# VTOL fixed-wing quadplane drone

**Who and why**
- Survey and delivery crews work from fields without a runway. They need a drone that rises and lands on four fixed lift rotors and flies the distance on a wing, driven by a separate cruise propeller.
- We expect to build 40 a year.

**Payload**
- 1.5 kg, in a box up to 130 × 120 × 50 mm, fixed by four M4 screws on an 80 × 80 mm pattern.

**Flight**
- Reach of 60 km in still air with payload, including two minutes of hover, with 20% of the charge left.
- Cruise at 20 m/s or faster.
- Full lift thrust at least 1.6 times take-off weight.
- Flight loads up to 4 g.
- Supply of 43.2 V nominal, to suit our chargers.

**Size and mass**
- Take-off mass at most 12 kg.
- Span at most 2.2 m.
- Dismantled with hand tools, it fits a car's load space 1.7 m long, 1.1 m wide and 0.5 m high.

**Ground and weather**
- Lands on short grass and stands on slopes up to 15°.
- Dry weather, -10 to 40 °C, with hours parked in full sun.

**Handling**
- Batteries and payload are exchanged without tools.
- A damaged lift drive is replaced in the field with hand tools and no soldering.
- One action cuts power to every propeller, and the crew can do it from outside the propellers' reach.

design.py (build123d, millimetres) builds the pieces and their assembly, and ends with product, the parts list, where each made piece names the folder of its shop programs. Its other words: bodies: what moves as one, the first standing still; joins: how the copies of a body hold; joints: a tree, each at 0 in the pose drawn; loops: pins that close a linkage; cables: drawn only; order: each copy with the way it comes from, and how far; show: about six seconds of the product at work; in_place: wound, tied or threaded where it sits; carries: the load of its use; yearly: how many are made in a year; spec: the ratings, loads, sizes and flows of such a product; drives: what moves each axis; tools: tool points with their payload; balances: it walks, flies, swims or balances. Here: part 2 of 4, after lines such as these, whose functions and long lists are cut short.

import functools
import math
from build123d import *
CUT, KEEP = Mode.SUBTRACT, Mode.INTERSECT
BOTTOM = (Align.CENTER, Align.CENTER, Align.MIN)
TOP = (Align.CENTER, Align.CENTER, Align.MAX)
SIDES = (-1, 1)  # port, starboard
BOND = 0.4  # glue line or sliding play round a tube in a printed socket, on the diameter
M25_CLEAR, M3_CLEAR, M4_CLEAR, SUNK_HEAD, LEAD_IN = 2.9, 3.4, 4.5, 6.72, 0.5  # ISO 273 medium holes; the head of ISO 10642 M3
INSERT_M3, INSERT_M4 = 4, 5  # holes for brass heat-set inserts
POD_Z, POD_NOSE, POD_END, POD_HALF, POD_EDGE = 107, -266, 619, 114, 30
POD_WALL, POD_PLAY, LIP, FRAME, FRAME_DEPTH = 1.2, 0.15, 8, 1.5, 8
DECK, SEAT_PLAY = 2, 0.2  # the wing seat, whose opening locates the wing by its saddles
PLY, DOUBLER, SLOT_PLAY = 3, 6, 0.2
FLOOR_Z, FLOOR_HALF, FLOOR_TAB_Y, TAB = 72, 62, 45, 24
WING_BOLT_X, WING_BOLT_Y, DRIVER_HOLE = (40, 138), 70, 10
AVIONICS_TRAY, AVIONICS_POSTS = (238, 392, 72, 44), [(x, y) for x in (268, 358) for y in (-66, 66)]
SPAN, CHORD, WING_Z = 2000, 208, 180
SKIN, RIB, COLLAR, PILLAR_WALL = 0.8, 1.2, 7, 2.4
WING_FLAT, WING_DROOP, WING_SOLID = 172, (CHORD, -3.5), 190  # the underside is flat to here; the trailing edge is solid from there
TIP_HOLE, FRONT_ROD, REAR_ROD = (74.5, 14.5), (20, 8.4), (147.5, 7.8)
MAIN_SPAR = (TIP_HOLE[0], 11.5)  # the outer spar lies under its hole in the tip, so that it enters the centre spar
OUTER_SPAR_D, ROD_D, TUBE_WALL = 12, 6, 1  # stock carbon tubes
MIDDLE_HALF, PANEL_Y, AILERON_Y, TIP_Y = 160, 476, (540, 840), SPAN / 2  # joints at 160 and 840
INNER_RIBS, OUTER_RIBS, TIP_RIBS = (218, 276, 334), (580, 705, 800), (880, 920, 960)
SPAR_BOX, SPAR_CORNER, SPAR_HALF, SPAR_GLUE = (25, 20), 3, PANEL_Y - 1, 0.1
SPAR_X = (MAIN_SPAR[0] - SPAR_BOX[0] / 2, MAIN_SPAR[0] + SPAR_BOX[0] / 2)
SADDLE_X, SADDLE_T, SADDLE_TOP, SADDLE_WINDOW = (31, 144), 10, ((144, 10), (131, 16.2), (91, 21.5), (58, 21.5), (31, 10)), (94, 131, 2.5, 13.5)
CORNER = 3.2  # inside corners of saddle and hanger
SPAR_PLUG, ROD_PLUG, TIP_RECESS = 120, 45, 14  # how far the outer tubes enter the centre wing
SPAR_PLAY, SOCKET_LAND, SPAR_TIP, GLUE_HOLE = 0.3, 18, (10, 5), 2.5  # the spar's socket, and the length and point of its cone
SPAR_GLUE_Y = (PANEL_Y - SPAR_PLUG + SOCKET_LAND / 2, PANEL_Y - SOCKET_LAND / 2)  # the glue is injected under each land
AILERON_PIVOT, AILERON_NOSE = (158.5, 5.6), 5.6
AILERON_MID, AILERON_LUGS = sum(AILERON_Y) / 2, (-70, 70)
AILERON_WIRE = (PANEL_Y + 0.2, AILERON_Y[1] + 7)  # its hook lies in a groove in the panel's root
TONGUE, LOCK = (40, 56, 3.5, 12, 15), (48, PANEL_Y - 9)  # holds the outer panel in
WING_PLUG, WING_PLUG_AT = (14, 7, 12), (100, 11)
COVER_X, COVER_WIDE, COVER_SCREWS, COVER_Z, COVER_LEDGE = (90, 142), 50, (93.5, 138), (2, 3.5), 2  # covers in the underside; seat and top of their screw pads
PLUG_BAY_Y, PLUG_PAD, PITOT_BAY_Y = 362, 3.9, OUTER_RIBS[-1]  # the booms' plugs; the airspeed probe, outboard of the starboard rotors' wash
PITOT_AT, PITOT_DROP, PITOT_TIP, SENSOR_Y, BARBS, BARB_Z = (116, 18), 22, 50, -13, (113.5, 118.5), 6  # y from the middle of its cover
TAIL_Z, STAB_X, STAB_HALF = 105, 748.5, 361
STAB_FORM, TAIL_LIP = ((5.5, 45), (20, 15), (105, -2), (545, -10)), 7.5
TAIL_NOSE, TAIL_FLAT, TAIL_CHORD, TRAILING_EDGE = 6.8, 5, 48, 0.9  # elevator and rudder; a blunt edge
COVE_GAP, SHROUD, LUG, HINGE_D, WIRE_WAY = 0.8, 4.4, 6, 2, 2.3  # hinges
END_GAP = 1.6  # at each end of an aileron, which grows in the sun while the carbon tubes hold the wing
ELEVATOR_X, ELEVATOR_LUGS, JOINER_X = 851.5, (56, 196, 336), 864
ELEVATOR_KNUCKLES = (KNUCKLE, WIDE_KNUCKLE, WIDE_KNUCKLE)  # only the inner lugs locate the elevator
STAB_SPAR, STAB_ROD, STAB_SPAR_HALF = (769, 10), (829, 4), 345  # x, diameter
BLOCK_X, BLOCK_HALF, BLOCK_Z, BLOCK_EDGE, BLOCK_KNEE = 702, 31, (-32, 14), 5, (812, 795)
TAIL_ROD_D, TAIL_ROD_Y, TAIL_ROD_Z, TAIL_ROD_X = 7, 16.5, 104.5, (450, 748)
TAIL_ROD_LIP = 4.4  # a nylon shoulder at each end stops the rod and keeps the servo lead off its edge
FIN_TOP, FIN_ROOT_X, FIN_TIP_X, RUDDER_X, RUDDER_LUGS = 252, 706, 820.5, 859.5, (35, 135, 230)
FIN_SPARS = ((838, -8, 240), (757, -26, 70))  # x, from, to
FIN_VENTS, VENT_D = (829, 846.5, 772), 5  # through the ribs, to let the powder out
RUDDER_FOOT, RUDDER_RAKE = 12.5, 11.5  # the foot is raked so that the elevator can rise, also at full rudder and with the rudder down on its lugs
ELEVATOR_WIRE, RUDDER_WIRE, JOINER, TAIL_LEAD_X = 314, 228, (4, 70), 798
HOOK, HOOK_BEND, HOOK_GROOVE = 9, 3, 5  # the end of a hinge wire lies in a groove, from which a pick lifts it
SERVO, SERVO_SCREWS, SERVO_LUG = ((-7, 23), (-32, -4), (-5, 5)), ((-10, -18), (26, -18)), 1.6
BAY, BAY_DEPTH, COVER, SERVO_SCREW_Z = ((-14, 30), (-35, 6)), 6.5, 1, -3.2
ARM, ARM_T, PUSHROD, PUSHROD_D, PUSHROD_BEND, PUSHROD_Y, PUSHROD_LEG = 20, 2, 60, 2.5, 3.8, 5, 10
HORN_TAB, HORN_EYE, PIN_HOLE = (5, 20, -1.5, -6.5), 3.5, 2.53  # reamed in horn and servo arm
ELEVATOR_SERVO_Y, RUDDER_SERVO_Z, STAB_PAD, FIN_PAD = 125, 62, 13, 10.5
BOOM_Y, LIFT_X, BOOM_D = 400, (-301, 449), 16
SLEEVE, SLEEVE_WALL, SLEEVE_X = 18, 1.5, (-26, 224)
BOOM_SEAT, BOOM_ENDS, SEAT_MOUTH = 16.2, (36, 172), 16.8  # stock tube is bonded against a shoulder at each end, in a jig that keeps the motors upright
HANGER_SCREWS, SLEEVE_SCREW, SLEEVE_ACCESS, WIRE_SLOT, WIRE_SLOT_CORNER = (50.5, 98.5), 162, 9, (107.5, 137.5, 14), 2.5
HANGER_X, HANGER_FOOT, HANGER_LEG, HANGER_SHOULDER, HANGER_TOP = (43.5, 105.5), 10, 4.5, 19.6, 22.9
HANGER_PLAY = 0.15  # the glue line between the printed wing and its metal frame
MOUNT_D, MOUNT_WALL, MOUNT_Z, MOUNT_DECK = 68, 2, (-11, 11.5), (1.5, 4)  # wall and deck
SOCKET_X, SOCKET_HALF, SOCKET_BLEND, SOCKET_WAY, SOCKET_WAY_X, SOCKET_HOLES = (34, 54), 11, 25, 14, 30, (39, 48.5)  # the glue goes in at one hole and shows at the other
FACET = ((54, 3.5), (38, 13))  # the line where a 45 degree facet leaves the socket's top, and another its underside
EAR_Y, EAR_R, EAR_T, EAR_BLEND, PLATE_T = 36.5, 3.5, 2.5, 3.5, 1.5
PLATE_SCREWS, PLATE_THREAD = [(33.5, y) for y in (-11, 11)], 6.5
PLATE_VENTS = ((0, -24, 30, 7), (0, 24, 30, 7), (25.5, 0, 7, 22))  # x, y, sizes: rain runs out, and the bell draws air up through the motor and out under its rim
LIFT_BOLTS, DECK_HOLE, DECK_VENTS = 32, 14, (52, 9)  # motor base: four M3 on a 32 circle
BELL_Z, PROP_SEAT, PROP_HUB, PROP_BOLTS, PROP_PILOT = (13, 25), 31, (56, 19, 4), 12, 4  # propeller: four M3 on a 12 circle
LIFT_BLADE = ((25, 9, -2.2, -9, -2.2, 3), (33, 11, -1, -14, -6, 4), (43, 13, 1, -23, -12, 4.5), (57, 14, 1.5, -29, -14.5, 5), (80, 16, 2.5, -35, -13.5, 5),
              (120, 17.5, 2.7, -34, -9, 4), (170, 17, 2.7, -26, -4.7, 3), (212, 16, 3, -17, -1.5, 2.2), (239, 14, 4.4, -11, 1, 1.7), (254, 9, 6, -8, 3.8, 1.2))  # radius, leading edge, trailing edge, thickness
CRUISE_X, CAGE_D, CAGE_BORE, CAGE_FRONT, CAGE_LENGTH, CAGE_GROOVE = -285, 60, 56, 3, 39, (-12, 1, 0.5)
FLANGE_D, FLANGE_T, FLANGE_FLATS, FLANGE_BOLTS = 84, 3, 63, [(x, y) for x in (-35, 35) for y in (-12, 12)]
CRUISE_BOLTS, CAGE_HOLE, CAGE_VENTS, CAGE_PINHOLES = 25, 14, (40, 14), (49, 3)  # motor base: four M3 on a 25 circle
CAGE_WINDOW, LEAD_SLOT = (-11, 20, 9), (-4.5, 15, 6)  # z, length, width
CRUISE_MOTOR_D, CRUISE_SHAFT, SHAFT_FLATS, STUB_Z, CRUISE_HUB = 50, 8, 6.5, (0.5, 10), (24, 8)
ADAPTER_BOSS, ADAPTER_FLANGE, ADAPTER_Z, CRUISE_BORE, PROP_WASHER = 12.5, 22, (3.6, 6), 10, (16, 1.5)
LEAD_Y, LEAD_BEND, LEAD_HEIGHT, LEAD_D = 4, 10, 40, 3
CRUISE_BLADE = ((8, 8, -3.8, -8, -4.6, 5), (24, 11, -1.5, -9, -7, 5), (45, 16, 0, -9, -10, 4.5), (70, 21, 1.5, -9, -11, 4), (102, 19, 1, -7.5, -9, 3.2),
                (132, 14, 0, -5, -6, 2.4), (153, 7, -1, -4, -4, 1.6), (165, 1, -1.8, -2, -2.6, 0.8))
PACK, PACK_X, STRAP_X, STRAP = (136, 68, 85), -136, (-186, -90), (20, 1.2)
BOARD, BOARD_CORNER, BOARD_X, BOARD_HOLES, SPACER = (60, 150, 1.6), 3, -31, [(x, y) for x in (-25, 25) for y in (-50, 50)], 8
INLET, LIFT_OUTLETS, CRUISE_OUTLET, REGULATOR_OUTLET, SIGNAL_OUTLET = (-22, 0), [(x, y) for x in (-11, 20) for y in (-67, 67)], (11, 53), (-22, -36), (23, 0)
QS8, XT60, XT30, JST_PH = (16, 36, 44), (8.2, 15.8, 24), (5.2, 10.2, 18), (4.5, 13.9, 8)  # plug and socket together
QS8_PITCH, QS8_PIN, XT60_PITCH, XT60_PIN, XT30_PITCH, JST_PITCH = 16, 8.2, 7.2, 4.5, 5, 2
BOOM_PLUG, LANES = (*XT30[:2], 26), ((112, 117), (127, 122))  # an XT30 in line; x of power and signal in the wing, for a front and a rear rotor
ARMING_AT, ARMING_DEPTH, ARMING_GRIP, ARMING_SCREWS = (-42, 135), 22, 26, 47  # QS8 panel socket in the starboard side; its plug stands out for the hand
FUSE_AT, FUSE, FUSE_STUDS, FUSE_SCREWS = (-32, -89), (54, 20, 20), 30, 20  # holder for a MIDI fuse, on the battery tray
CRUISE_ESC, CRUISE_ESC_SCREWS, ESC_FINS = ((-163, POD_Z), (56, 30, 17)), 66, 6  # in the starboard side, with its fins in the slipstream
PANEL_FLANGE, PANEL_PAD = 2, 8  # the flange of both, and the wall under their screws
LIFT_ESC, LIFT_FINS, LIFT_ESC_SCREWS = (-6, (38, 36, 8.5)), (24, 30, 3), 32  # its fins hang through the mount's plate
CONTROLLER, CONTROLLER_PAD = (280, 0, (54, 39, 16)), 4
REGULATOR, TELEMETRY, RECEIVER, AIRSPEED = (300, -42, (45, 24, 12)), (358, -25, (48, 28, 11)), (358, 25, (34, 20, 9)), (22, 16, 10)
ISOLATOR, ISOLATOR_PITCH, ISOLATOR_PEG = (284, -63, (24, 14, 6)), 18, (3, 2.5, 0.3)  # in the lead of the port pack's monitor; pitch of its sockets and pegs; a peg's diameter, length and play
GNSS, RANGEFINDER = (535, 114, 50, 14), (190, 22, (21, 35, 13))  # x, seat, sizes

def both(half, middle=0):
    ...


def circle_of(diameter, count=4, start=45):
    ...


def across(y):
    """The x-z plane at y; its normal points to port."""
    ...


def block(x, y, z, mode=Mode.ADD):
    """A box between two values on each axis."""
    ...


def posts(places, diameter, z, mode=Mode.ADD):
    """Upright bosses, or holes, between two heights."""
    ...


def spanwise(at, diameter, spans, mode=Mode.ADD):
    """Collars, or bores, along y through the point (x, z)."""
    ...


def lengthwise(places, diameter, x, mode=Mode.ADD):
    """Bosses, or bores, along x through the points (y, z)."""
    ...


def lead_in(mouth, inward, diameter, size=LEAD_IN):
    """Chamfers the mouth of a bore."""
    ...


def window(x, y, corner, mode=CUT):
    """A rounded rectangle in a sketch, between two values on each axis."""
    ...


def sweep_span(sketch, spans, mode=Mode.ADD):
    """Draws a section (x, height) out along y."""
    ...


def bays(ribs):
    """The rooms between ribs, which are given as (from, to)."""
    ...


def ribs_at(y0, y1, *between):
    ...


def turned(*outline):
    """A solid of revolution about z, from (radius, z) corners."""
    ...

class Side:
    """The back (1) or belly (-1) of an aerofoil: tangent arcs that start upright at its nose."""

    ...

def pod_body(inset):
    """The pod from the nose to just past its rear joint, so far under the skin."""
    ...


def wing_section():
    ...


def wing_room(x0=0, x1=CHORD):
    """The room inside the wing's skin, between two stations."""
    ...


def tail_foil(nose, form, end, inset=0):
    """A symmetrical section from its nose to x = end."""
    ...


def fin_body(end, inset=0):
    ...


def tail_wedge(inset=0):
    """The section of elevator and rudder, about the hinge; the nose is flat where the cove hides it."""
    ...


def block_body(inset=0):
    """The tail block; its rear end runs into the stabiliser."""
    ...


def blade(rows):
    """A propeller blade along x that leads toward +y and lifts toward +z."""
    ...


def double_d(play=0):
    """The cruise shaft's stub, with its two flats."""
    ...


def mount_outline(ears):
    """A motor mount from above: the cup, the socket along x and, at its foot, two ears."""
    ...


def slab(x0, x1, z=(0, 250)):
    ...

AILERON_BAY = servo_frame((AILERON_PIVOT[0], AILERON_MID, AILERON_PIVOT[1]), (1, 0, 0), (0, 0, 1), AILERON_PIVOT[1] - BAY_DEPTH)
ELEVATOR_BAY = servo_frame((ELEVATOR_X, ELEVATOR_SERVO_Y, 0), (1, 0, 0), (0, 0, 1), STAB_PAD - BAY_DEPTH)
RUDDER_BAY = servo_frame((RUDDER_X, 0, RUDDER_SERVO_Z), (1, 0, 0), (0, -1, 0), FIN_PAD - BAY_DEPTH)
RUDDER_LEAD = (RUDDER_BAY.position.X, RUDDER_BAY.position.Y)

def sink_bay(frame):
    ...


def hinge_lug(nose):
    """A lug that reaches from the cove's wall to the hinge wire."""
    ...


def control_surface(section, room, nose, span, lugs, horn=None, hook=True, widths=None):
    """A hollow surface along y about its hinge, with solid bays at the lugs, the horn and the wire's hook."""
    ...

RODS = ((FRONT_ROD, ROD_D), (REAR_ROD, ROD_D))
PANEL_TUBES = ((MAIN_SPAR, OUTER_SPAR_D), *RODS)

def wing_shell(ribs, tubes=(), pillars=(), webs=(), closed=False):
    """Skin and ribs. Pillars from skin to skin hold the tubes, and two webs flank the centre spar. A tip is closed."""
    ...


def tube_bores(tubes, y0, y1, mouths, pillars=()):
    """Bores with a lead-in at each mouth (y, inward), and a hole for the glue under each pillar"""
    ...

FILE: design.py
def solid_wing(x, y):
    """Fills the section between two stations."""
    with BuildPart(mode=Mode.PRIVATE) as filled:
        sweep_span(wing_section(), [y])
        block(x, y, (-5, 30), KEEP)
    add(filled.part)


def cover_bay(y):
    """An opening in the underside, with a ledge and two screw posts for its cover."""
    (x0, x1), half, pad = COVER_X, COVER_WIDE / 2, COVER_Z[1]
    block((x0 - 1.5, x1 + 1.5), both(half + COVER_LEDGE, y), (SKIN / 2, COVER + 1))
    for x, end in zip(COVER_SCREWS, (x0 - 1.5, x1 + 1.5)):
        solid_wing(sorted((end, x + math.copysign(3, x - end))), both(3, y))
    block(COVER_X, both(half, y), (-1, COVER), CUT)
    block(COVER_X, both(half - COVER_LEDGE, y), (0, pad), CUT)
    posts([(x, y) for x in COVER_SCREWS], 1.7, (pad, pad + 9.5), CUT)


def bay_cover():
    (x0, x1), screws = COVER_X, [(x, 0) for x in COVER_SCREWS]
    block((x0 + 0.3, x1 - 0.3), both(COVER_WIDE / 2 - 0.3), (0, COVER))
    posts(screws, 6.2, (0, COVER_Z[1]))
    posts(screws, 4.4, (0, COVER_Z[0]), CUT)
    posts(screws, 2.5, (0, COVER_Z[1]), CUT)


def make_plug_cover():
    """A boom's plugs lie on its two ribs, and come out of the wing with it."""
    with BuildPart() as cover:
        bay_cover()
        for y in both(7):
            block((LANES[0][0] - 4, LANES[1][0] + 4), both(2.5, y), (0, PLUG_PAD))
    return cover.part


def make_pitot_cover():
    """It carries the probe and its sensor, so that the hoses are fitted on the bench."""
    x, y = PITOT_AT
    with BuildPart() as cover:
        bay_cover()
        block(both(4.7, x), (y - 8.2, y + 3.2), (0, COVER), CUT)
    return cover.part


def make_centre_spar():
    (width, height), holes = SPAR_BOX, [(MAIN_SPAR[0], side * y) for side in SIDES for y in SPAR_GLUE_Y]
    with BuildPart() as spar:
        with BuildSketch(Plane.XZ), Locations((MAIN_SPAR[0], height / 2)):
            RectangleRounded(width, height, SPAR_CORNER)
            RectangleRounded(width - 2 * TUBE_WALL, height - 2 * TUBE_WALL, SPAR_CORNER - TUBE_WALL, mode=CUT)
        extrude(amount=SPAR_HALF, both=True)
        posts(holes, GLUE_HOLE, (0, TUBE_WALL), CUT)
    return spar.part


def make_spar_socket():
    """Bonded in the centre spar's end, up to its flange; z from the wing's joint inward, y up."""
    (width, height), bore, flange = SPAR_BOX, OUTER_SPAR_D + SPAR_PLAY, PANEL_Y - SPAR_HALF
    inside, axis = TUBE_WALL + HANGER_PLAY, [(0, MAIN_SPAR[1])]
    with BuildPart() as socket:
        for inset, z0, z1 in ((0, 0, flange), (inside, 0, SOCKET_LAND), (inside, SPAR_PLUG - SOCKET_LAND, SPAR_PLUG)):
            with BuildSketch(Plane.XY.offset(z0)), Locations((0, height / 2)):
                RectangleRounded(width - 2 * inset, height - 2 * inset, SPAR_CORNER - inset)
            extrude(amount=z1 - z0)
        chamfer(socket.edges().group_by(Axis.Z)[-1], 0.3)
        posts(axis, bore + 2, (0, SPAR_PLUG - 1))
        posts(axis, bore, (0, SPAR_PLUG), CUT)
        lead_in((*axis[0], 0), (0, 0, 1), bore, flange)
    return socket.part


def make_spar_tip():
    """The cone on an outer spar's root, which finds the socket."""
    (length, point), r = SPAR_TIP, OUTER_SPAR_D / 2
    plug = r - TUBE_WALL - HANGER_PLAY
    with BuildPart() as tip:
        turned((0, length), (point / 2, length), (r - 0.2, 1), (r - 0.2, 0), (plug, 0), (plug, LEAD_IN - length), (plug - LEAD_IN, -length), (0, -length))
    return tip.part


def make_saddle():
    """It rings the centre spar and takes two wing bolts. Flat: x as in the wing, y up, z across."""
    x0, x1 = SADDLE_X
    with BuildPart() as saddle:
        with BuildSketch():
            Polygon((x0, LEAD_IN - DECK), (x0 + LEAD_IN, -DECK), (x1 - LEAD_IN, -DECK), (x1, LEAD_IN - DECK), *SADDLE_TOP, align=None)
            window((SPAR_X[0] - SPAR_GLUE, SPAR_X[1] + SPAR_GLUE), (-SPAR_GLUE, SPAR_BOX[1] + SPAR_GLUE), CORNER)
            window(SADDLE_WINDOW[:2], SADDLE_WINDOW[2:], CORNER)
        extrude(amount=SADDLE_T)
        for x in WING_BOLT_X:
            spanwise((x, SADDLE_T / 2), 5, [(-DECK, SPAR_BOX[1])], CUT)
    return saddle.part


def fairing():
    """The pod's back, carried forward over the wing's trailing edge."""
    with BuildPart(mode=Mode.PRIVATE) as cap:
        add(Pos(0, 0, -WING_Z) * pod_body(0))
        with BuildSketch(Plane.XZ):
            Polygon((REAR_ROD[0], 10), (WING_FLAT, 4), (CHORD, WING_DROOP[1] + 0.4), (CHORD, 30), (REAR_ROD[0], 30), align=None)
        extrude(amount=MIDDLE_HALF, both=True, mode=KEEP)
    with BuildPart(mode=Mode.PRIVATE) as room:
        add(Pos(0, 0, -WING_Z) * pod_body(POD_WALL))
        block((WING_FLAT, CHORD - SKIN), both(MIDDLE_HALF), (-2, 30), KEEP)
        lengthwise([(y, 2.5) for y in both(POD_HALF / 2)], 4, both(2, CHORD))  # the powder leaves here
        sweep_span(wing_section(), [both(MIDDLE_HALF)], CUT)
    add(cap.part.cut(room.part, extrude(across(-MIDDLE_HALF) * wing_room(), amount=2 * MIDDLE_HALF, dir=(0, 1, 0), mode=Mode.PRIVATE)))


def make_wing_middle():
    slot = SADDLE_T / 2 + HANGER_PLAY
    flanks = [side * (WING_BOLT_Y + way * (slot + RIB / 2)) for side in SIDES for way in SIDES]
    with BuildPart() as wing:
        wing_shell(ribs_at(-MIDDLE_HALF, MIDDLE_HALF, *sorted((*flanks, *both(POD_HALF + 2)))),
                   webs=[(-MIDDLE_HALF, -WING_BOLT_Y - slot), both(WING_BOLT_Y - slot), (WING_BOLT_Y + slot, MIDDLE_HALF)])
        fairing()
        for y in both(WING_BOLT_Y):
            block((SADDLE_X[0] - 0.3, SADDLE_X[1] + 0.3), both(slot, y), (-1, 2 * SKIN), CUT)
        with BuildSketch():  # the wires come up from the pod here
            window((93, 133), both(44), 6, Mode.ADD)
        extrude(amount=2 * SKIN, mode=CUT)
    return wing.part


@functools.cache
def make_wing_inner_right():
    x0, x1, z0, z1, reach = TONGUE
    slot, rod_rib = SLEEVE / 2 + HANGER_PLAY, PANEL_Y - ROD_PLUG + 6
    with BuildPart() as wing:
        wing_shell(ribs_at(MIDDLE_HALF, PANEL_Y, *INNER_RIBS, *both(slot + RIB / 2, BOOM_Y), rod_rib), RODS, [both(COLLAR / 2, rod_rib), (PANEL_Y - COLLAR, PANEL_Y)],
                   [(MIDDLE_HALF, BOOM_Y - slot), (BOOM_Y + slot, PANEL_Y)])
        solid_wing((SLEEVE_SCREW - 7, CHORD + 1), both(slot + RIB / 2, BOOM_Y))  # over the sleeve's rear screw
        block((x0 - 1.5, x1 + 1.5), (PANEL_Y - reach - 2, PANEL_Y), (SKIN / 2, z1 + 1.5))
        block(both(WING_PLUG[0] / 2 + 1.2, WING_PLUG_AT[0]), (PANEL_Y - WING_PLUG[2], PANEL_Y), (SKIN / 2, WING_PLUG_AT[1] + WING_PLUG[1] / 2 + 1.2))
        cover_bay(PLUG_BAY_Y)
        tube_bores(RODS, rod_rib - COLLAR, PANEL_Y, [(PANEL_Y, -1), (rod_rib + COLLAR / 2, -1)])
        block((x0 - 0.25, x1 + 0.25), (PANEL_Y - reach - 0.5, PANEL_Y), (z0, z1 + 0.4), CUT)
        posts([LOCK], M3_CLEAR, (0, z0), CUT)
        block(both(WING_PLUG[0] / 2 + 0.1, WING_PLUG_AT[0]), (PANEL_Y - WING_PLUG[2], PANEL_Y), both(WING_PLUG[1] / 2 + 0.1, WING_PLUG_AT[1]), CUT)
        block((HANGER_X[0] - 0.3, WIRE_SLOT[1] + 2), both(slot, BOOM_Y), (-1, 2 * SKIN), CUT)
        block((SPAR_X[0] - 0.3, SPAR_X[1] + 0.3), both(slot, BOOM_Y), (0, 30), CUT)
        block((WING_FLAT - 1, CHORD + 1), both(slot, BOOM_Y), (-5, 0), CUT)  # the sleeve passes through the drooping edge
        block((CHORD - 12, CHORD + 1), both(slot, BOOM_Y), (-5, 5), CUT)
        posts([(SLEEVE_SCREW, BOOM_Y)], INSERT_M4, (0, 7.8), CUT)
    return wing.part


def port(piece):
    with BuildPart() as left:
        add(mirror(piece, Plane.XZ, mode=Mode.PRIVATE))
    return left.part


def make_wing_inner_left():
    return port(make_wing_inner_right())


def cove(nose, chord):
    """What a control surface takes out of the fixed one, about the hinge."""
    with BuildSketch() as room:
        Circle(nose + COVE_GAP)
        with Locations((-SHROUD, 0)):
            Rectangle(chord + 2 * SHROUD, 60, align=(Align.MIN, Align.CENTER))
    return room.sketch


def wing_outer(pitot):
    x0, x1, z0, z1, reach = TONGUE
    (y0, y1), (hinge_x, hinge_z), lugs = AILERON_Y, AILERON_PIVOT, [AILERON_MID + y for y in AILERON_LUGS]
    ribs = ribs_at(PANEL_Y, y1, *lugs, *[y for y in OUTER_RIBS if not (pitot and y == PITOT_BAY_Y)]) + [(y0 - 8, y0)]
    pillars = [(PANEL_Y, PANEL_Y + COLLAR), (y0 - 8, y0), *[both(COLLAR / 2, y) for y in lugs], (y1 - COLLAR, y1)]
    with BuildPart() as wing:
        wing_shell(sorted(ribs), PANEL_TUBES, pillars)
        block((x0, x1), (PANEL_Y - reach, PANEL_Y + 6), (z0, z1))
        block((x0 - 1.5, x1 + 1.5), (PANEL_Y, PANEL_Y + 6), (SKIN / 2, z1 + 1.5))
        block(both(WING_PLUG[0] / 2 + 1.2, WING_PLUG_AT[0]), (PANEL_Y, PANEL_Y + WING_PLUG[2]), (SKIN / 2, WING_PLUG_AT[1] + WING_PLUG[1] / 2 + 1.2))
        block(both(WING_PLUG[0] / 2 + 0.1, WING_PLUG_AT[0]), (PANEL_Y, PANEL_Y + WING_PLUG[2]), both(WING_PLUG[1] / 2 + 0.1, WING_PLUG_AT[1]), CUT)
        posts([LOCK], INSERT_M3, (z0, z0 + 7), CUT)
        sink_bay(AILERON_BAY)
        if pitot:
            cover_bay(PITOT_BAY_Y)
        solid_wing((hinge_x - 4, hinge_x + HOOK + 4), pillars[0])
        tube_bores(PANEL_TUBES, PANEL_Y, y1, [(PANEL_Y, 1), (y1, -1)], pillars[1:-1])
        sweep_span(Pos(*AILERON_PIVOT) * cove(AILERON_NOSE, CHORD / 4), [AILERON_Y], CUT)
        sweep_span(Pos(*AILERON_PIVOT) * hinge_lug(AILERON_NOSE), [both(LUG / 2, y) for y in lugs])
        spanwise(AILERON_PIVOT, 4.4, [(PANEL_Y, y0)])
        spanwise(AILERON_PIVOT, WIRE_WAY, [(PANEL_Y, y0)], CUT)
        block((hinge_x, hinge_x + HOOK + 2), (PANEL_Y, PANEL_Y + HOOK_GROOVE), both(WIRE_WAY / 2 + 0.05, hinge_z), CUT)
    return wing.part


def make_wing_outer_right():
    return wing_outer(pitot=True)


def make_wing_outer_left():
    return port(wing_outer(pitot=False))


SPAR_END = TIP_RIBS[-1] + COLLAR


@functools.cache
def make_wing_tip_right():
    y0, blind = AILERON_Y[1], TIP_Y - TIP_RECESS
    pillars = [(y0, y0 + COLLAR), both(COLLAR / 2, TIP_RIBS[-1]), (blind - COLLAR, TIP_Y)]
    with BuildPart() as tip:
        wing_shell(ribs_at(y0, TIP_Y, *TIP_RIBS), PANEL_TUBES, pillars, closed=True)
        spanwise(AILERON_PIVOT, 6, [(y0, y0 + 9)])
        tube_bores(PANEL_TUBES[:1], y0, SPAR_END, [(y0, 1)], pillars[1:2])
        tube_bores(RODS, y0, TIP_Y, [(y0, 1)], pillars[1:2])
        spanwise(TIP_HOLE, OUTER_SPAR_D, [(blind - COLLAR, TIP_Y)], CUT)
        spanwise(AILERON_PIVOT, WIRE_WAY, [(y0, AILERON_WIRE[1] + 0.5)], CUT)
    return tip.part


def make_wing_tip_left():
    return port(make_wing_tip_right())


def make_aileron():
    """About the middle of its hinge; left and right are the same."""
    x, h = AILERON_PIVOT
    half = (AILERON_Y[1] - AILERON_Y[0]) / 2 - END_GAP
    with BuildSketch() as section:
        add(Pos(-x, -h) * wing_section())
        with Locations((0.6, 0)):
            Rectangle(CHORD, 60, align=(Align.MIN, Align.CENTER), mode=KEEP)
        Circle(AILERON_NOSE - 0.05)
    with BuildSketch() as room:
        add(Pos(-x, -h) * wing_room(x + 0.6))
        Circle(AILERON_NOSE - 0.05 - SKIN - 0.05)
    return control_surface(section.sketch, room.sketch, AILERON_NOSE, both(half), AILERON_LUGS, 0, hook=False)


# ---- Tail: heights from the stabiliser's chord line

def make_tail_rod():
    with BuildPart() as rod:
        lengthwise([(0, 0)], TAIL_ROD_D, TAIL_ROD_X)
        lengthwise([(0, 0)], TAIL_ROD_D - 2 * TUBE_WALL, TAIL_ROD_X, CUT)
    return rod.part


def make_tail_block():
    rods = [(side * TAIL_ROD_Y, TAIL_ROD_Z - TAIL_Z) for side in SIDES]
    with BuildPart() as room:
        add(block_body(POD_WALL))
        lengthwise(rods, TAIL_ROD_D + 3, (BLOCK_X, TAIL_ROD_X[1] + 1.2), CUT)
        block((TAIL_ROD_X[1] - 6, TAIL_ROD_X[1] - 6 + RIB), both(BLOCK_HALF), (-6, BLOCK_Z[1]), CUT)
        for x, diameter in (STAB_SPAR, STAB_ROD):
            spanwise((x, 0), diameter + 2.4, [both(BLOCK_HALF)], CUT)
        posts([(x, 0) for x, _, _ in FIN_SPARS], ROD_D + 2.4, (BLOCK_Z[0], BLOCK_Z[1]), CUT)
    with BuildPart() as tail:
        add(block_body())
        add(room.part, mode=CUT)
        lengthwise(rods, TAIL_ROD_D + BOND, (BLOCK_X - 1, TAIL_ROD_X[1]), CUT)
        lengthwise(rods, TAIL_ROD_LIP, (BLOCK_X, TAIL_ROD_X[1] + 2), CUT)
        for y, z in rods:
            lead_in((BLOCK_X, y, z), (1, 0, 0), TAIL_ROD_D + BOND)
        for x, diameter in (STAB_SPAR, STAB_ROD):
            spanwise((x, 0), diameter + BOND, [both(BLOCK_HALF + 1)], CUT)
        for x, z, _ in FIN_SPARS:
            posts([(x, 0)], ROD_D + BOND, (z, BLOCK_Z[1] + 1), CUT)
        spanwise((TAIL_LEAD_X, 0), 12, [both(BLOCK_HALF + 1)], CUT)  # servo leads
        posts([RUDDER_LEAD], 14, (BLOCK_Z[1] - 4, BLOCK_Z[1] + 1), CUT)
        sweep_span(Pos(ELEVATOR_X, 0) * cove(TAIL_NOSE, TAIL_CHORD), [both(BLOCK_HALF + 1)], CUT)
    return tail.part


def stabiliser(servo):
    ribs = ribs_at(BLOCK_HALF, STAB_HALF, *sorted((*ELEVATOR_LUGS, 138, 270)))
    with BuildPart() as stab:
        sweep_span(tail_foil(STAB_X, STAB_FORM, ELEVATOR_X - SHROUD), [(BLOCK_HALF, STAB_HALF)])
        sweep_span(tail_foil(STAB_X, STAB_FORM, ELEVATOR_X - TAIL_NOSE - COVE_GAP - SKIN - 0.1, SKIN), bays(ribs), CUT)
        for x, diameter in (STAB_SPAR, STAB_ROD):
            collars = [(BLOCK_HALF, BLOCK_HALF + COLLAR), *((a - 3, b + 3) for a, b in ribs[1:-1])]
            spanwise((x, 0), diameter + BOND + 2 * SKIN, collars)
            for y in collars:
                block(both(RIB / 2, x), y, both(Side(STAB_X, 0, STAB_FORM, 1).height(x, SKIN / 2)))
            spanwise((x, 0), diameter + BOND, [(BLOCK_HALF, STAB_SPAR_HALF + 1)], CUT)
            lead_in((x, BLOCK_HALF, 0), (0, 1, 0), diameter + BOND)
        with BuildSketch(across(BLOCK_HALF)):  # for the servo's lead, and the powder
            with Locations((TAIL_LEAD_X + 5, 0)):
                SlotOverall(38, 14)
        extrude(amount=BLOCK_HALF + 2 * RIB - STAB_HALF, mode=CUT)
        if servo:
            sink_bay(ELEVATOR_BAY)
        sweep_span(Pos(ELEVATOR_X, 0) * cove(TAIL_NOSE, TAIL_CHORD), [(BLOCK_HALF, STAB_HALF)], CUT)
        sweep_span(Pos(ELEVATOR_X, 0) * hinge_lug(TAIL_NOSE), [both(LUG / 2, y) for y in ELEVATOR_LUGS])
    return stab.part


def make_stabiliser_right():
    return stabiliser(servo=True)


def make_stabiliser_left():
    return port(stabiliser(servo=False))


def elevator_half(horn):
    with BuildPart() as half:
        add(control_surface(tail_wedge(), tail_wedge(SKIN), TAIL_NOSE, (0, STAB_HALF), ELEVATOR_LUGS, horn, widths=ELEVATOR_KNUCKLES))
        spanwise((JOINER_X - ELEVATOR_X, 0), JOINER[0] + 2.4, [(0, JOINER[1] / 2 + 1)])
        spanwise((JOINER_X - ELEVATOR_X, 0), JOINER[0] + BOND, [(0, JOINER[1] / 2 + 1)], CUT)
    return half.part


def make_elevator_right():
    return elevator_half(ELEVATOR_SERVO_Y)


def make_elevator_left():
    return port(elevator_half(None))


def make_fin():
    root, room = BLOCK_Z[1], fin_body(RUDDER_X - TAIL_NOSE - COVE_GAP - SKIN - 0.1, SKIN + 0.1)
    ribs = ribs_at(root, FIN_TOP, *sorted((*RUDDER_LUGS, 80, 185)))
    with BuildPart() as fin:
        add(fin_body(RUDDER_X))
        add(block_body(), mode=CUT)
        block((ELEVATOR_X - SHROUD - 0.01, RUDDER_X), both(20), (0, RUDDER_FOOT), CUT)
        for z in bays(ribs):
            add(room & slab(FIN_ROOT_X, RUDDER_X, z), mode=CUT)
        for x, _, top in FIN_SPARS:
            posts([(x, 0)], ROD_D + BOND + 2 * SKIN, (root, top + 1.7))
            posts([(x, 0)], ROD_D + BOND, (0, top + 0.5), CUT)
        posts([RUDDER_LEAD], 10, (root - 4, root + 2 * RIB), CUT)
        ahead, behind, beside_bay = FIN_VENTS
        posts([(ahead, 0)], VENT_D, (RUDDER_SERVO_Z + BAY[1][1] + 5, RUDDER_LUGS[-1] + RIB), CUT)
        posts([(behind, 0)], VENT_D, (0, RUDDER_LUGS[-1] + RIB), CUT)
        posts([(beside_bay, 0)], 2 * VENT_D, both(RIB, RUDDER_LUGS[0]), CUT)
        sink_bay(RUDDER_BAY)
        extrude(Pos(RUDDER_X, 0) * cove(TAIL_NOSE, TAIL_CHORD), amount=FIN_TOP + 1, dir=(0, 0, 1), mode=CUT)
        for z in RUDDER_LUGS:
            extrude(Pos(RUDDER_X, 0, z - LUG / 2) * hinge_lug(TAIL_NOSE), amount=LUG, dir=(0, 0, 1))
    return fin.part


def make_rudder():
    """Along y from the stabiliser's chord line, its horn toward -z."""
    heel = RUDDER_FOOT + (TAIL_NOSE + TAIL_CHORD) * math.tan(math.radians(RUDDER_RAKE))
    with BuildPart() as rudder:
        sweep_span(tail_wedge(), [(RUDDER_FOOT, heel)])
        with BuildSketch():
            Polygon((-TAIL_NOSE - 1, 0), (TAIL_CHORD + 1, 0), (TAIL_CHORD + 1, heel), (-TAIL_NOSE + 4, RUDDER_FOOT), (-TAIL_NOSE - 1, RUDDER_FOOT), align=None)
        extrude(amount=20, both=True, mode=CUT)
        add(control_surface(tail_wedge(), tail_wedge(SKIN), TAIL_NOSE, (heel, FIN_TOP), RUDDER_LUGS, RUDDER_SERVO_Z))
    return rudder.part


# ---- Booms and motor mounts

def make_hanger():
    """It straddles the centre spar, and its screws draw the sleeve up against that. Flat: x as in the wing, y up from the sleeve, z across."""
    (x0, x1), (head0, head1) = HANGER_X, SPAR_X
    leg0, leg1 = head0 - HANGER_LEG, head1 + HANGER_LEG
    hollows = ((leg1, HANGER_FOOT), (head1, HANGER_SHOULDER), (head0, HANGER_SHOULDER), (leg0, HANGER_FOOT))
    with BuildPart() as hanger:
        with BuildSketch() as outline:
            Polygon((x0, 0), (x1, 0), (x1, HANGER_FOOT), hollows[0], (leg1, HANGER_SHOULDER), hollows[1], (head1, HANGER_TOP),
                    (head0, HANGER_TOP), hollows[2], (leg0, HANGER_SHOULDER), hollows[3], (x0, HANGER_FOOT), align=None)
            fillet([v for v in outline.vertices() if any(math.dist((v.X, v.Y), corner) < 0.01 for corner in hollows)], CORNER)
            window((head0 - SPAR_GLUE, head1 + SPAR_GLUE), (-2 * CORNER, SPAR_BOX[1] + SPAR_GLUE), CORNER)
        extrude(amount=SLEEVE)
        for x in HANGER_SCREWS:
            spanwise((x, SLEEVE / 2), 4, [(0, HANGER_FOOT)], CUT)
    return hanger.part


def make_sleeve():
    """Along x as in the wing, about the boom's axis."""
    (x0, x1, width), screws = WIRE_SLOT, [(x, 0) for x in (*HANGER_SCREWS, SLEEVE_SCREW)]
    with BuildPart() as sleeve:
        block(SLEEVE_X, both(SLEEVE / 2), both(SLEEVE / 2))
        block(SLEEVE_X, both(SLEEVE / 2 - SLEEVE_WALL), both(SLEEVE / 2 - SLEEVE_WALL), CUT)
        for mouth, end, inward in zip(SLEEVE_X, BOOM_ENDS, (1, -1)):
            lengthwise([(0, 0)], BOOM_SEAT, (mouth, end), CUT)
            lead_in((mouth, 0, 0), (inward, 0, 0), BOOM_SEAT, (SEAT_MOUTH - BOOM_SEAT) / 2)
        posts(screws, M4_CLEAR, (0, SLEEVE), CUT)
        posts(screws, SLEEVE_ACCESS, (-SLEEVE, 0), CUT)
        with BuildSketch():
            with Locations(((x0 + x1) / 2, 0)):
                RectangleRounded(x1 - x0, width, WIRE_SLOT_CORNER)
        extrude(amount=SLEEVE, mode=CUT)
    return sleeve.part


def make_motor_mount():
    """About the motor's axis, with the boom along x."""
    z0, z1 = MOUNT_Z
    (ax, ay), (bx, by) = FACET
    with BuildPart() as mount:
        extrude(Pos(0, 0, z0) * mount_outline(False), amount=z1 - z0)
        extrude(Pos(0, 0, z0) * mount_outline(True), amount=EAR_T)
        for side in SIDES:
            along = Vector(ax - bx, side * (ay - by), 0).normalized()
            outward = Vector(-along.Y, along.X, 0) * side
            with Locations(*[Plane((bx, side * by, z), along, outward + Vector(0, 0, up)) for z, up in zip(MOUNT_Z, SIDES)]):
                Box(30, 30, 10, align=(Align.MIN, Align.CENTER, Align.MIN), mode=CUT)
        posts([(0, 0)], MOUNT_D - 2 * MOUNT_WALL, (z0, MOUNT_DECK[0]), CUT)
        posts([(0, 0)], MOUNT_D - 2 * MOUNT_WALL, (MOUNT_DECK[1], z1), CUT)
        posts([(0, 0)], DECK_HOLE, MOUNT_DECK, CUT)
        posts(circle_of(LIFT_BOLTS), M3_CLEAR, MOUNT_DECK, CUT)
        posts(circle_of(DECK_VENTS[0], 6, 30), DECK_VENTS[1], MOUNT_DECK, CUT)
        lengthwise([(0, 0)], BOOM_SEAT, SOCKET_X, CUT)
        chamfer([e for e in mount.edges().filter_by(GeomType.CIRCLE) if e.center().X > SOCKET_X[1] - 0.01], LEAD_IN)
        lengthwise([(0, 0)], SOCKET_WAY, (SOCKET_WAY_X, SOCKET_X[0]), CUT)
        posts([(x, 0) for x in SOCKET_HOLES], GLUE_HOLE, (0, z1), CUT)
        posts(PLATE_SCREWS, 2.5, (z0, z0 + PLATE_THREAD), CUT)
        posts([(0, -EAR_Y), (0, EAR_Y)], 2.5, (z0, z0 + EAR_T), CUT)
    return mount.part

ESC_SCREWS = [(x, 0) for x in both(LIFT_ESC_SCREWS / 2, LIFT_ESC[0])]


def make_mount_plate():
    with BuildPart() as plate:
        with BuildSketch():
            add(mount_outline(True))
            for side in SIDES:
                Polygon(*[(x, side * y) for x, y in (*FACET, (FACET[0][0] + 1, FACET[1][1]))[::-side]], align=None, mode=CUT)
            with Locations((0, -EAR_Y), (0, EAR_Y), *PLATE_SCREWS, *ESC_SCREWS):
                Circle(M25_CLEAR / 2, mode=CUT)
            window(both(LIFT_FINS[0] / 2 + 0.5, LIFT_ESC[0]), both(LIFT_FINS[1] / 2 + 0.5), 1)
            for x, y, length, width in PLATE_VENTS:
                window(both(length / 2, x), both(width / 2, y), 3)
        extrude(amount=PLATE_T)
    return plate.part


def make_motor_cage():
    """z forward from the cruise motor's base, x to starboard, y down."""
    rear, (groove, width, deep) = CAGE_FRONT - CAGE_LENGTH, CAGE_GROOVE
    with BuildPart() as cage:
        turned((CAGE_HOLE / 2, 0), (CAGE_HOLE / 2, CAGE_FRONT), (CAGE_D / 2 - LEAD_IN, CAGE_FRONT), (CAGE_D / 2, CAGE_FRONT - LEAD_IN), (CAGE_D / 2, groove + width), (CAGE_D / 2 - deep, groove + width),
               (CAGE_D / 2 - deep, groove), (CAGE_D / 2, groove), (CAGE_D / 2, rear), (FLANGE_D / 2, rear), (FLANGE_D / 2, rear - FLANGE_T), (CAGE_BORE / 2, rear - FLANGE_T), (CAGE_BORE / 2, 0))
        block(both(FLANGE_D), both(FLANGE_FLATS / 2), both(FLANGE_D), KEEP)
        posts(FLANGE_BOLTS, M3_CLEAR, (rear - FLANGE_T, rear), CUT)
        posts(circle_of(CAGE_VENTS[0], 4, 0), CAGE_VENTS[1], (0, CAGE_FRONT), CUT)
        posts(circle_of(CAGE_PINHOLES[0]), CAGE_PINHOLES[1], (0, CAGE_FRONT), CUT)
        with Locations(*[(x, y, CAGE_FRONT) for x, y in circle_of(CRUISE_BOLTS)]):
            CounterSinkHole(M3_CLEAR / 2, SUNK_HEAD / 2, CAGE_FRONT, 90)
        with BuildSketch(Plane.YZ):
            with Locations((0, CAGE_WINDOW[0])):
                SlotOverall(*CAGE_WINDOW[1:])
        extrude(amount=CAGE_D / 2 + 1, both=True, mode=CUT)
        with BuildSketch(Plane.XZ):
            window(both(LEAD_SLOT[1] / 2), (2 * rear, LEAD_SLOT[0] + LEAD_SLOT[2] / 2), LEAD_SLOT[2] / 2, Mode.ADD)
        extrude(amount=FLANGE_D / 2, mode=CUT)
    return cage.part


def make_power_board():
    with BuildPart() as board:
        with BuildSketch():
            RectangleRounded(*BOARD[:2], BOARD_CORNER)
            with Locations(*BOARD_HOLES):
                Circle(3.2 / 2, mode=CUT)
            for places, pitch, hole in (([INLET], (0, QS8_PITCH), QS8_PIN), ([CRUISE_OUTLET], (XT60_PITCH, 0), XT60_PIN), ((*LIFT_OUTLETS, REGULATOR_OUTLET), (0, XT30_PITCH), 1.8)):  # the sockets' pins
                with Locations(*places), Locations(*[(way * pitch[0] / 2, way * pitch[1] / 2) for way in SIDES]):
                    Circle(hole / 2, mode=CUT)
        extrude(amount=BOARD[2])
    return board.part


# ---- Bought: drives

def lift_propeller(hand):
    length, width, thick = PROP_HUB
    one = blade(LIFT_BLADE) if hand > 0 else blade(LIFT_BLADE).mirror(Plane.XZ)
    with BuildPart() as prop:
        with BuildSketch():
            RectangleRounded(length, width, 1)
            Circle(width / 2 + 1.5)
        extrude(amount=-thick)
        with PolarLocations(0, 2):
            add(one)
        posts([(0, 0)], PROP_PILOT + 0.05, (-thick, 0), CUT)
        with Locations(*circle_of(PROP_BOLTS)):
            CounterSinkHole(3.2 / 2, SUNK_HEAD / 2, thick, 90)
    return prop.part


def make_propeller_cw():
    return lift_propeller(-1)


def make_propeller_ccw():
    return lift_propeller(1)


def make_cruise_propeller():
    diameter, thick = CRUISE_HUB
    with BuildPart() as prop:
        posts([(0, 0)], diameter, (-thick, 0))
        chamfer(prop.edges().filter_by(GeomType.CIRCLE), 0.6)
        with PolarLocations(0, 2):
            add(blade(CRUISE_BLADE))
        posts([(0, 0)], CRUISE_BORE + 0.05, (-thick, 0), CUT)
    return prop.part


def make_propeller_adapter():
    """It sits on the shaft's flats and bears on its end; the propeller is clamped on its knurled flange."""
    top = ADAPTER_Z[1] + CRUISE_HUB[1] - 0.5
    with BuildPart() as adapter:
        posts([(0, 0)], ADAPTER_BOSS, (STUB_Z[0] + 0.3, ADAPTER_Z[0]))
        posts([(0, 0)], ADAPTER_FLANGE, ADAPTER_Z)
        posts([(0, 0)], CRUISE_BORE, (ADAPTER_Z[1], top))
        chamfer(adapter.edges().sort_by(Axis.Z)[-1], LEAD_IN)
        extrude(double_d(0.04), amount=STUB_Z[1], mode=CUT)
        posts([(0, 0)], 4.3, (0, top), CUT)
    return adapter.part


BEARING_686, BEARING_688 = (6, 8.2, 11, 13, 5), (8, 10.6, 13.2, 16, 5)  # bore, inner ring, shield, outside, width
LIFT_BEARINGS, CRUISE_BEARINGS, TIGHT = (5, 17), (-6, -34), 0.02


def stator_core(teeth, hub, tip, z):
    """A stack of laminations."""
    with BuildPart() as core:
        with BuildSketch(Plane.XY.offset(z[0])):
            Circle(hub)
            with PolarLocations(0, teeth):
                Rectangle(tip, 0.9 * math.pi * hub / teeth, align=(Align.MIN, Align.CENTER))
        extrude(amount=z[1] - z[0])
    return core.part


def coils(teeth, hub, tip, z):
    """One coil on each tooth, joined by the star ring under them."""
    tooth, build = 0.9 * math.pi * hub / teeth, 2
    with BuildPart() as winding:
        with BuildSketch(Plane.XY.offset(z[0] - build)):
            with PolarLocations(0, teeth):
                Polygon(*[(r, side * (r * math.tan(math.pi / teeth) - 0.3)) for r, side in ((hub + 0.5, -1), (tip - 1.5, -1), (tip - 1.5, 1), (hub + 0.5, 1))], align=None)
        extrude(amount=z[1] - z[0] + 2 * build)
        turned((tip - 6, z[0] - build - 1), (tip - 2.5, z[0] - build - 1), (tip - 2.5, z[0] - build + 0.5), (tip - 6, z[0] - build + 0.5))
        with PolarLocations(0, teeth), Locations((0, 0, z[0])):
            Box(tip, tooth, z[1] - z[0], align=(Align.MIN, Align.CENTER, Align.MIN), mode=CUT)
    return winding.part


def magnet_ring(poles, bore, outside, z):
    with BuildPart() as ring:
        with BuildSketch(Plane.XY.offset(z[0])):
            Circle(outside)
            Circle(bore, mode=CUT)
            with PolarLocations(0, poles):
                Rectangle(outside - 0.4, 1, align=(Align.MIN, Align.CENTER), mode=CUT)
        extrude(amount=z[1] - z[0])
    return ring.part


LIFT_CORE, CRUISE_CORE = (24, 20, 30.3, (14, 20.5)), (12, 12.5, 21, (-32, -12))  # teeth, hub, tip, stack
CRUISE_CAN = 1.8  # the steel wall behind the cruise motor's magnets, which returns their flux


def make_lift_stator():
    foot, (low, high), width = MOUNT_DECK[1], LIFT_BEARINGS, BEARING_686[4]
    with BuildPart() as stator:
        posts([(0, 0)], 44, (foot, foot + 4.5))
        posts([(0, 0)], 18, (foot, high + width))
        add(stator_core(*LIFT_CORE))
        posts(circle_of(28, 6), 7, LIFT_CORE[3], CUT)
        posts(circle_of(LIFT_BOLTS), 3, (foot, foot + 4.5), CUT)
        posts([(0, 0)], 11.6, (foot, high), CUT)
        posts([(0, 0)], BEARING_686[3] - TIGHT, (foot, low + width), CUT)
        posts([(0, 0)], BEARING_686[3] - TIGHT, (high, high + width), CUT)
    return stator.part


def make_lift_winding():
    return coils(*LIFT_CORE)


def make_lift_bell():
    (z0, z1), r, low, top = BELL_Z, MOUNT_D / 2, LIFT_BEARINGS[0], LIFT_BEARINGS[1] + BEARING_686[4]
    with BuildPart() as bell:
        turned((0, low - 2.5), (3, low - 2.5), (3, low - 0.75), (2, low - 0.75), (2, low), (3, low), (3, top), (4, top), (4, z1 - 1.5), (r - 1.2, z1 - 1.5), (r - 1.2, z0), (r, z0),
               (r, z1 - 0.8), (r - 0.8, z1), (22, z1 + 0.6), (12, PROP_SEAT - 2.5), (10.5, PROP_SEAT), (PROP_PILOT / 2, PROP_SEAT), (PROP_PILOT / 2, PROP_SEAT + 2), (0, PROP_SEAT + 2))
        posts(circle_of(PROP_BOLTS), 3, (PROP_SEAT - 6, PROP_SEAT), CUT)
    return bell.part


def make_lift_magnets():
    return magnet_ring(28, LIFT_CORE[2] + 0.5, MOUNT_D / 2 - 1.2, (LIFT_CORE[3][0] - 0.5, LIFT_CORE[3][1] + 0.5))


def make_cruise_stator():
    (front, rear), width = CRUISE_BEARINGS, BEARING_688[4]
    with BuildPart() as stator:
        posts([(0, 0)], CRUISE_MOTOR_D, (-7, 0))
        posts([(0, 0)], 20, (rear, 0))
        add(stator_core(*CRUISE_CORE))
        posts(circle_of(37, 4, 0), 11, (-7, 0), CUT)
        posts(circle_of(CRUISE_BOLTS), 3, (-7, 0), CUT)
        posts([(0, 0)], 14.4, (rear, 0), CUT)
        posts([(0, 0)], BEARING_688[3] - TIGHT, (front, 0), CUT)
        posts([(0, 0)], BEARING_688[3] - TIGHT, (rear, rear + width), CUT)
    return stator.part


def make_cruise_winding():
    return coils(*CRUISE_CORE)


def make_cruise_bell():
    r, front, rear, end = CRUISE_MOTOR_D / 2, CRUISE_BEARINGS[0] + BEARING_688[4], CRUISE_BEARINGS[1], STUB_Z[1]
    with BuildPart() as bell:
        turned((0, rear - 5), (r - 1, rear - 5), (r, rear - 4), (r, -11.5), (r - CRUISE_CAN, -11.5), (r - CRUISE_CAN, rear - 2.5), (5.2, rear - 2.5), (5.2, rear), (4, rear), (4, front),
               (3, front), (3, front + 0.75), (4, front + 0.75), (4, STUB_Z[0]), (0, STUB_Z[0]))
        extrude(Pos(0, 0, STUB_Z[0]) * double_d(), amount=end - STUB_Z[0])
        posts([(0, 0)], 4, (end - 8.5, end), CUT)
        posts(circle_of(31, 6), 11, (rear - 5, rear - 2.5), CUT)
    return bell.part


def make_cruise_magnets():
    return magnet_ring(14, CRUISE_CORE[2] + 0.5, CRUISE_MOTOR_D / 2 - CRUISE_CAN, CRUISE_CORE[3])


def make_lead_sleeve():
    """Heat-shrink round the cruise motor's three leads, in the cage's frame."""
    z = LEAD_SLOT[0]
    with BuildPart() as sleeve:
        with BuildLine(Plane.YZ) as path:
            FilletPolyline((-CAGE_BORE / 2, z), (-LEAD_HEIGHT, z), (-LEAD_HEIGHT, z - 19), radius=LEAD_BEND)
        with BuildSketch(across(-CAGE_BORE / 2)):
            with Locations((0, z)):
                SlotOverall(LEAD_SLOT[1] - 0.2, LEAD_SLOT[2] - 0.2)
                SlotCenterToCenter(2 * LEAD_Y, LEAD_D + 0.8, mode=CUT)
        sweep(path=path.line)
    return sleeve.part


def make_servo():
    (x0, x1), y, z = SERVO
    with BuildPart() as case:
        block(*SERVO)
        fillet(case.edges().filter_by(Axis.Y), 1)
        block((x0 - 5.5, x1 + 5.5), both(3.5, SERVO_SCREWS[0][1]), both(SERVO_LUG / 2))
        posts(SERVO_SCREWS, 2.4, z, CUT)
        spanwise((0, 0), 5.05, [(y[1] - 6, y[1])], CUT)
    return case.part


def make_servo_arm():
    with BuildPart() as arm:
        with BuildSketch(Plane.XZ):
            Circle(3.6)
            Polygon((-3.6, 0), (-3.2, -ARM), (3.2, -ARM), (3.6, 0), align=None)
            with Locations((0, -ARM)):
                Circle(3.2)
                Circle(PIN_HOLE / 2, mode=CUT)
        extrude(amount=ARM_T / 2, both=True)
        spanwise((0, 0), 7.2, [(SERVO[1][1] + 0.1, 0)])
        spanwise((0, 0), 5, [(SERVO[1][1] - 5.9, 0)])
    return arm.part


# ---- Bought: electrics

def case(size, corner=2):
    """A unit's housing, standing on z = 0."""
    with BuildPart() as unit:
        with BuildSketch():
            RectangleRounded(*size[:2], corner)
        extrude(amount=size[2])
    return unit.part


def make_battery():
    """Eighteen 21700 cells under their bus bars and monitor; the QS8 pair lies on top."""
    height = PACK[2]
    with BuildPart() as pack:
        Box(*PACK, align=BOTTOM)
        fillet(pack.edges(), 3)
        block(both(QS8[2] / 2), both(QS8[1] / 2), (height, height + QS8[0]))
    return pack.part


def make_strap():
    width, thick = STRAP
    with BuildPart() as strap:
        with BuildSketch(Plane.YZ):
            with Locations((0, (PACK[2] - PLY) / 2)):
                RectangleRounded(2 * (PACK[1] + thick), PACK[2] + PLY + 2 * thick, thick + 0.5)
                RectangleRounded(2 * PACK[1], PACK[2] + PLY, 0.5, mode=CUT)
        extrude(amount=width / 2, both=True)
    return strap.part


def make_lift_controller():
    """A potted case on a finned base, with two capacitors beside the supply's leads."""
    (length, _, _), (long, wide, deep) = LIFT_ESC[1], LIFT_FINS
    with BuildPart() as unit:
        add(case(LIFT_ESC[1]))
        with GridLocations(0, (wide - 1.2) / 7, 1, 8):
            Box(long, 1.2, PLATE_T + deep, align=TOP)
        spanwise((length / 2 + 3.5, 4.5), 8, [(-17.5, -6), (6, 17.5)])
        posts([(x, 0) for x in both(LIFT_ESC_SCREWS / 2)], 2.5, (0, 5), CUT)
    return unit.part


def panel_flange(size, pitch):
    """The flange of a unit that is screwed to the pod's side, z outward."""
    add(case((pitch + 10, size[1] + 6, PANEL_FLANGE), 4))
    posts([(x, 0) for x in both(pitch / 2)], M3_CLEAR, (0, PANEL_FLANGE), CUT)


def make_cruise_controller():
    length, width, depth = CRUISE_ESC[1]
    with BuildPart() as unit:
        panel_flange(CRUISE_ESC[1], CRUISE_ESC_SCREWS)
        block(both(length / 2), both(width / 2), (-depth, 0))
        with Locations((0, 0, PANEL_FLANGE)), GridLocations(0, width / 7, 1, 8):
            Box(length, 1.2, ESC_FINS, align=BOTTOM)
    return unit.part


def make_fuse_holder():
    with BuildPart() as holder:
        add(case(FUSE, 4))
        chamfer(holder.edges().group_by(Axis.Z)[-1], 1.5)
        posts([(x, 0) for x in both(FUSE_SCREWS / 2)], 3, (0, 7), CUT)
    return holder.part


def make_flight_controller():
    """A row of JST-GH sockets stands out on each side."""
    length, width, height = CONTROLLER[2]
    with BuildPart() as unit:
        add(case((length - 3, width - 3, height), 3))
        chamfer(unit.edges().group_by(Axis.Z)[-1], 1)
        block(both(length / 2), both(width / 2 - 4), (1, 9))
        block(both(length / 2 - 4), both(width / 2), (1, 9))
    return unit.part


def make_isolator():
    """Two pegs under its case locate it on the tray."""
    diameter, length, _ = ISOLATOR_PEG
    with BuildPart() as unit:
        add(case(ISOLATOR[2]))
        posts([(x, 0) for x in both(ISOLATOR_PITCH / 2)], diameter, (-length, 0))
        chamfer(unit.edges().group_by(Axis.Z)[0], LEAD_IN)
    return unit.part


def make_controller_pad():
    return case((*CONTROLLER[2][:2], CONTROLLER_PAD), 3)


def make_gnss():
    _, _, diameter, height = GNSS
    with BuildPart() as puck:
        posts([(0, 0)], diameter, (0, height))
        fillet(puck.edges().sort_by(Axis.Z)[-1], 4)
    return puck.part


def make_rangefinder():
    with BuildPart() as unit:
        add(case(RANGEFINDER[2]))
        posts([(0, -7), (0, 7)], 11, (-6, 0))
    return unit.part


def make_pitot():
    """A mouth for the total pressure and four holes for the static, each with its barb; the bores between aren't drawn"""
    tip = PITOT_TIP - PITOT_AT[0]
    with BuildPart() as pitot:
        with BuildLine(Plane.XZ) as path:
            FilletPolyline((0, -0.5), (0, -PITOT_DROP), (tip, -PITOT_DROP), radius=8)
        with BuildSketch(Plane.XY.offset(-0.5)):
            Circle(2)
        sweep(path=path.line)
        block(both(7.5), (-11, 6), (-1, 0))
        block(both(4.5), both(3), (0, BARB_Z + 2))
        for x in BARBS:
            spanwise((x - PITOT_AT[0], BARB_Z), 2, [(-8, 0)])
        lengthwise([(0, -PITOT_DROP)], 1.5, (tip, tip + 10), CUT)
        posts([(tip + 20, 0)], 0.8, both(3, -PITOT_DROP), CUT)
        spanwise((tip + 20, -PITOT_DROP), 0.8, [both(3)], CUT)
    return pitot.part


def make_airspeed_sensor():
    with BuildPart() as unit:
        add(case(AIRSPEED))
        for x in BARBS:
            spanwise((x - PITOT_AT[0], BARB_Z - COVER), 2, [(0, AIRSPEED[1] / 2 + 4)])
    return unit.part


def xt_pair(size):
    """A plug in its socket, keyed by two cut corners; the poles lie along y."""
    with BuildPart() as pair:
        Box(*size, align=BOTTOM)
        chamfer(pair.edges().filter_by(Axis.Z).group_by(Axis.Y)[0], size[0] / 4)
    return pair.part


def make_arming_socket():
    """z outward from the pod's side."""
    high, long, _ = QS8
    with BuildPart() as socket:
        panel_flange((long, high), ARMING_SCREWS)
        block(both(long / 2), both(high / 2), (-ARMING_DEPTH, 0))
        block(both(long / 2 - 1.5), both(high / 2 - 1.5), (-12, PANEL_FLANGE), CUT)
    return socket.part


def make_arming_plug():
    """It has a hollow on each side for the fingers, and an eye for the cord by which it is pulled from outside the rotors."""
    (high, long, _), top = QS8, PANEL_FLANGE + ARMING_GRIP
    with BuildPart() as plug:
        block(both(long / 2), both(high / 2), (PANEL_FLANGE, top))
        fillet(plug.edges().filter_by(Axis.Y).group_by(Axis.Z)[-1], 12)
        block(both(long / 2 - 1.5 + TIGHT), both(high / 2 - 1.5 + TIGHT), (-12, PANEL_FLANGE))
        lengthwise([(side * (high / 2 + 9), PANEL_FLANGE + 10) for side in SIDES], 22, both(long), CUT)
        spanwise((0, top - 5), 5, [both(high)], CUT)
    return plug.part


# ---- Bought: tubes and fasteners

def tube(diameter, length, wall):
    """Carbon tube along x from 0, cut to length."""
    with BuildPart() as piece:
        lengthwise([(0, 0)], diameter, (0, length))
        chamfer(piece.edges().filter_by(GeomType.CIRCLE), 0.3)
        if wall:
            lengthwise([(0, 0)], diameter - 2 * wall, (0, length), CUT)
    return piece.part


TUBES = {  # diameter, length, wall
    "Front boom": (BOOM_D, BOOM_ENDS[0] - LIFT_X[0] - SOCKET_X[0], TUBE_WALL), "Rear boom": (BOOM_D, LIFT_X[1] - SOCKET_X[0] - BOOM_ENDS[1], TUBE_WALL),
    "Outer spar": (OUTER_SPAR_D, SPAR_END - PANEL_Y + SPAR_PLUG, TUBE_WALL), "Outer rod": (ROD_D, TIP_Y - TIP_RECESS - PANEL_Y + ROD_PLUG, TUBE_WALL),
    "Stabiliser spar": (STAB_SPAR[1], 2 * STAB_SPAR_HALF, TUBE_WALL),
    "Stabiliser rod": (STAB_ROD[1], 2 * STAB_SPAR_HALF, TUBE_WALL), "Elevator joiner": (*JOINER, 0),
    "Fin spar": (ROD_D, FIN_SPARS[0][2] - FIN_SPARS[0][1], TUBE_WALL), "Fin peg": (ROD_D, FIN_SPARS[1][2] - FIN_SPARS[1][1], TUBE_WALL)}


def screw(diameter, length, head, key, deep, sunk=0):
    """head: (radius, z) corners from the shank to the top; key: the hexagon socket across flats."""
    with BuildPart() as piece:
        turned((0, -length), (0.38 * diameter, -length), (diameter / 2, 0.12 * diameter - length), (diameter / 2, -sunk), *head, (0, head[-1][1]))
        with BuildSketch(Plane.XY.offset(head[-1][1])):
            RegularPolygon(key / 2, 6, major_radius=False)
        extrude(amount=-deep, mode=CUT)
    return piece.part


def button_screw(diameter, length):
    r, high, key = {2.5: (2.35, 1.4, 1.5), 3: (2.85, 1.65, 2), 4: (3.8, 2.2, 2.5)}[diameter]
    return screw(diameter, length, ((r, 0), (r, 0.15 * high), (0.9 * r, 0.4 * high), (0.7 * r, 0.75 * high), (0.45 * r, high)), key, 0.6 * high)


def ring(bore, outside, z):
    with BuildPart() as piece:
        posts([(0, 0)], outside, z)
        posts([(0, 0)], bore, z, CUT)
    return piece.part


def outer_ring(inner, shield, outside, width):
    """A ball bearing's outer ring, with its balls and shields."""
    with BuildPart() as piece:
        add(ring(inner + 0.1, outside, (0, width)))
        for z in (0, width - 0.3):
            posts([(0, 0)], shield, (z, z + 0.3), CUT)
    return piece.part


def e_clip(groove, outside):
    with BuildPart() as clip:
        add(ring(groove, outside, (0, 0.7)))
        block((0, outside), both(0.42 * groove), (0, 0.7), CUT)
    return clip.part


def make_cable_bush():
    """Lines the vent that the phase leads pass."""
    r, (z0, z1) = DECK_VENTS[1] / 2 + 0.15, MOUNT_DECK
    with BuildPart() as bush:
        turned((3.6, z0 - 1), (5.7, z0 - 1), (5.7, z0), (r, z0), (r, z1), (3.6, z1))
    return bush.part


def make_slot_edging():
    """Lines the wire slot of a sleeve, whose top is z = 0."""
    x0, x1, width = WIRE_SLOT
    with BuildPart() as edging:
        for grow, z0, z1, mode in ((0, -SLEEVE_WALL - 0.3, 0, Mode.ADD), (1, 0, 0.6, Mode.ADD), (-0.6, -2, 1, CUT)):
            with BuildSketch(Plane.XY.offset(z0)):
                with Locations(((x0 + x1) / 2, 0)):
                    RectangleRounded(x1 - x0 + 2 * grow, width + 2 * grow, WIRE_SLOT_CORNER + grow)
            extrude(amount=z1 - z0, mode=mode)
    return edging.part


def make_tee_nut():
    with BuildPart() as nut:
        turned((2, -1), (7.5, -1), (7.5, 0), (2.75, 0), (2.75, PLY), (2, PLY))
    return nut.part


def make_spacer():
    with BuildPart() as spacer:
        with BuildSketch():
            RegularPolygon(5.5 / 2, 6, major_radius=False)
            Circle(3 / 2, mode=CUT)
        extrude(amount=SPACER)
    return spacer.part


PILLAR = FLOOR_Z - AVIONICS_TRAY[3] - PLY


def make_deck_pillar():
    with BuildPart() as pillar:
        with BuildSketch():
            RegularPolygon(5.5 / 2, 6, major_radius=False)
        extrude(amount=PILLAR)
        posts([(0, 0)], 3, (-8, 0))
        posts([(0, 0)], 3, (PILLAR - 8, PILLAR), CUT)
    return pillar.part


def make_thumb_screw():
    with BuildPart() as piece:
        turned((0, -12), (1.5, -12), (2, -11.5), (2, 0), (4, 0), (4, 6), (7.6, 6), (8, 6.4), (8, 9.1), (7.6, 9.5), (0, 9.5))
    return piece.part


# ---- Where things sit

def at(origin, x_dir=(1, 0, 0), z_dir=(0, 0, 1)):
    return Plane(origin, x_dir, z_dir).location


def spot(frame, *local):
    return [round(v, 3) for v in (frame * Pos(*local)).position]


def way(frame, *local):
    return [round(b - a, 3) for a, b in zip(frame.position, (frame * Pos(*local)).position)]


FLIP, TO_STARBOARD = Rot(180, 0, 0), Rot(0, 0, 90)
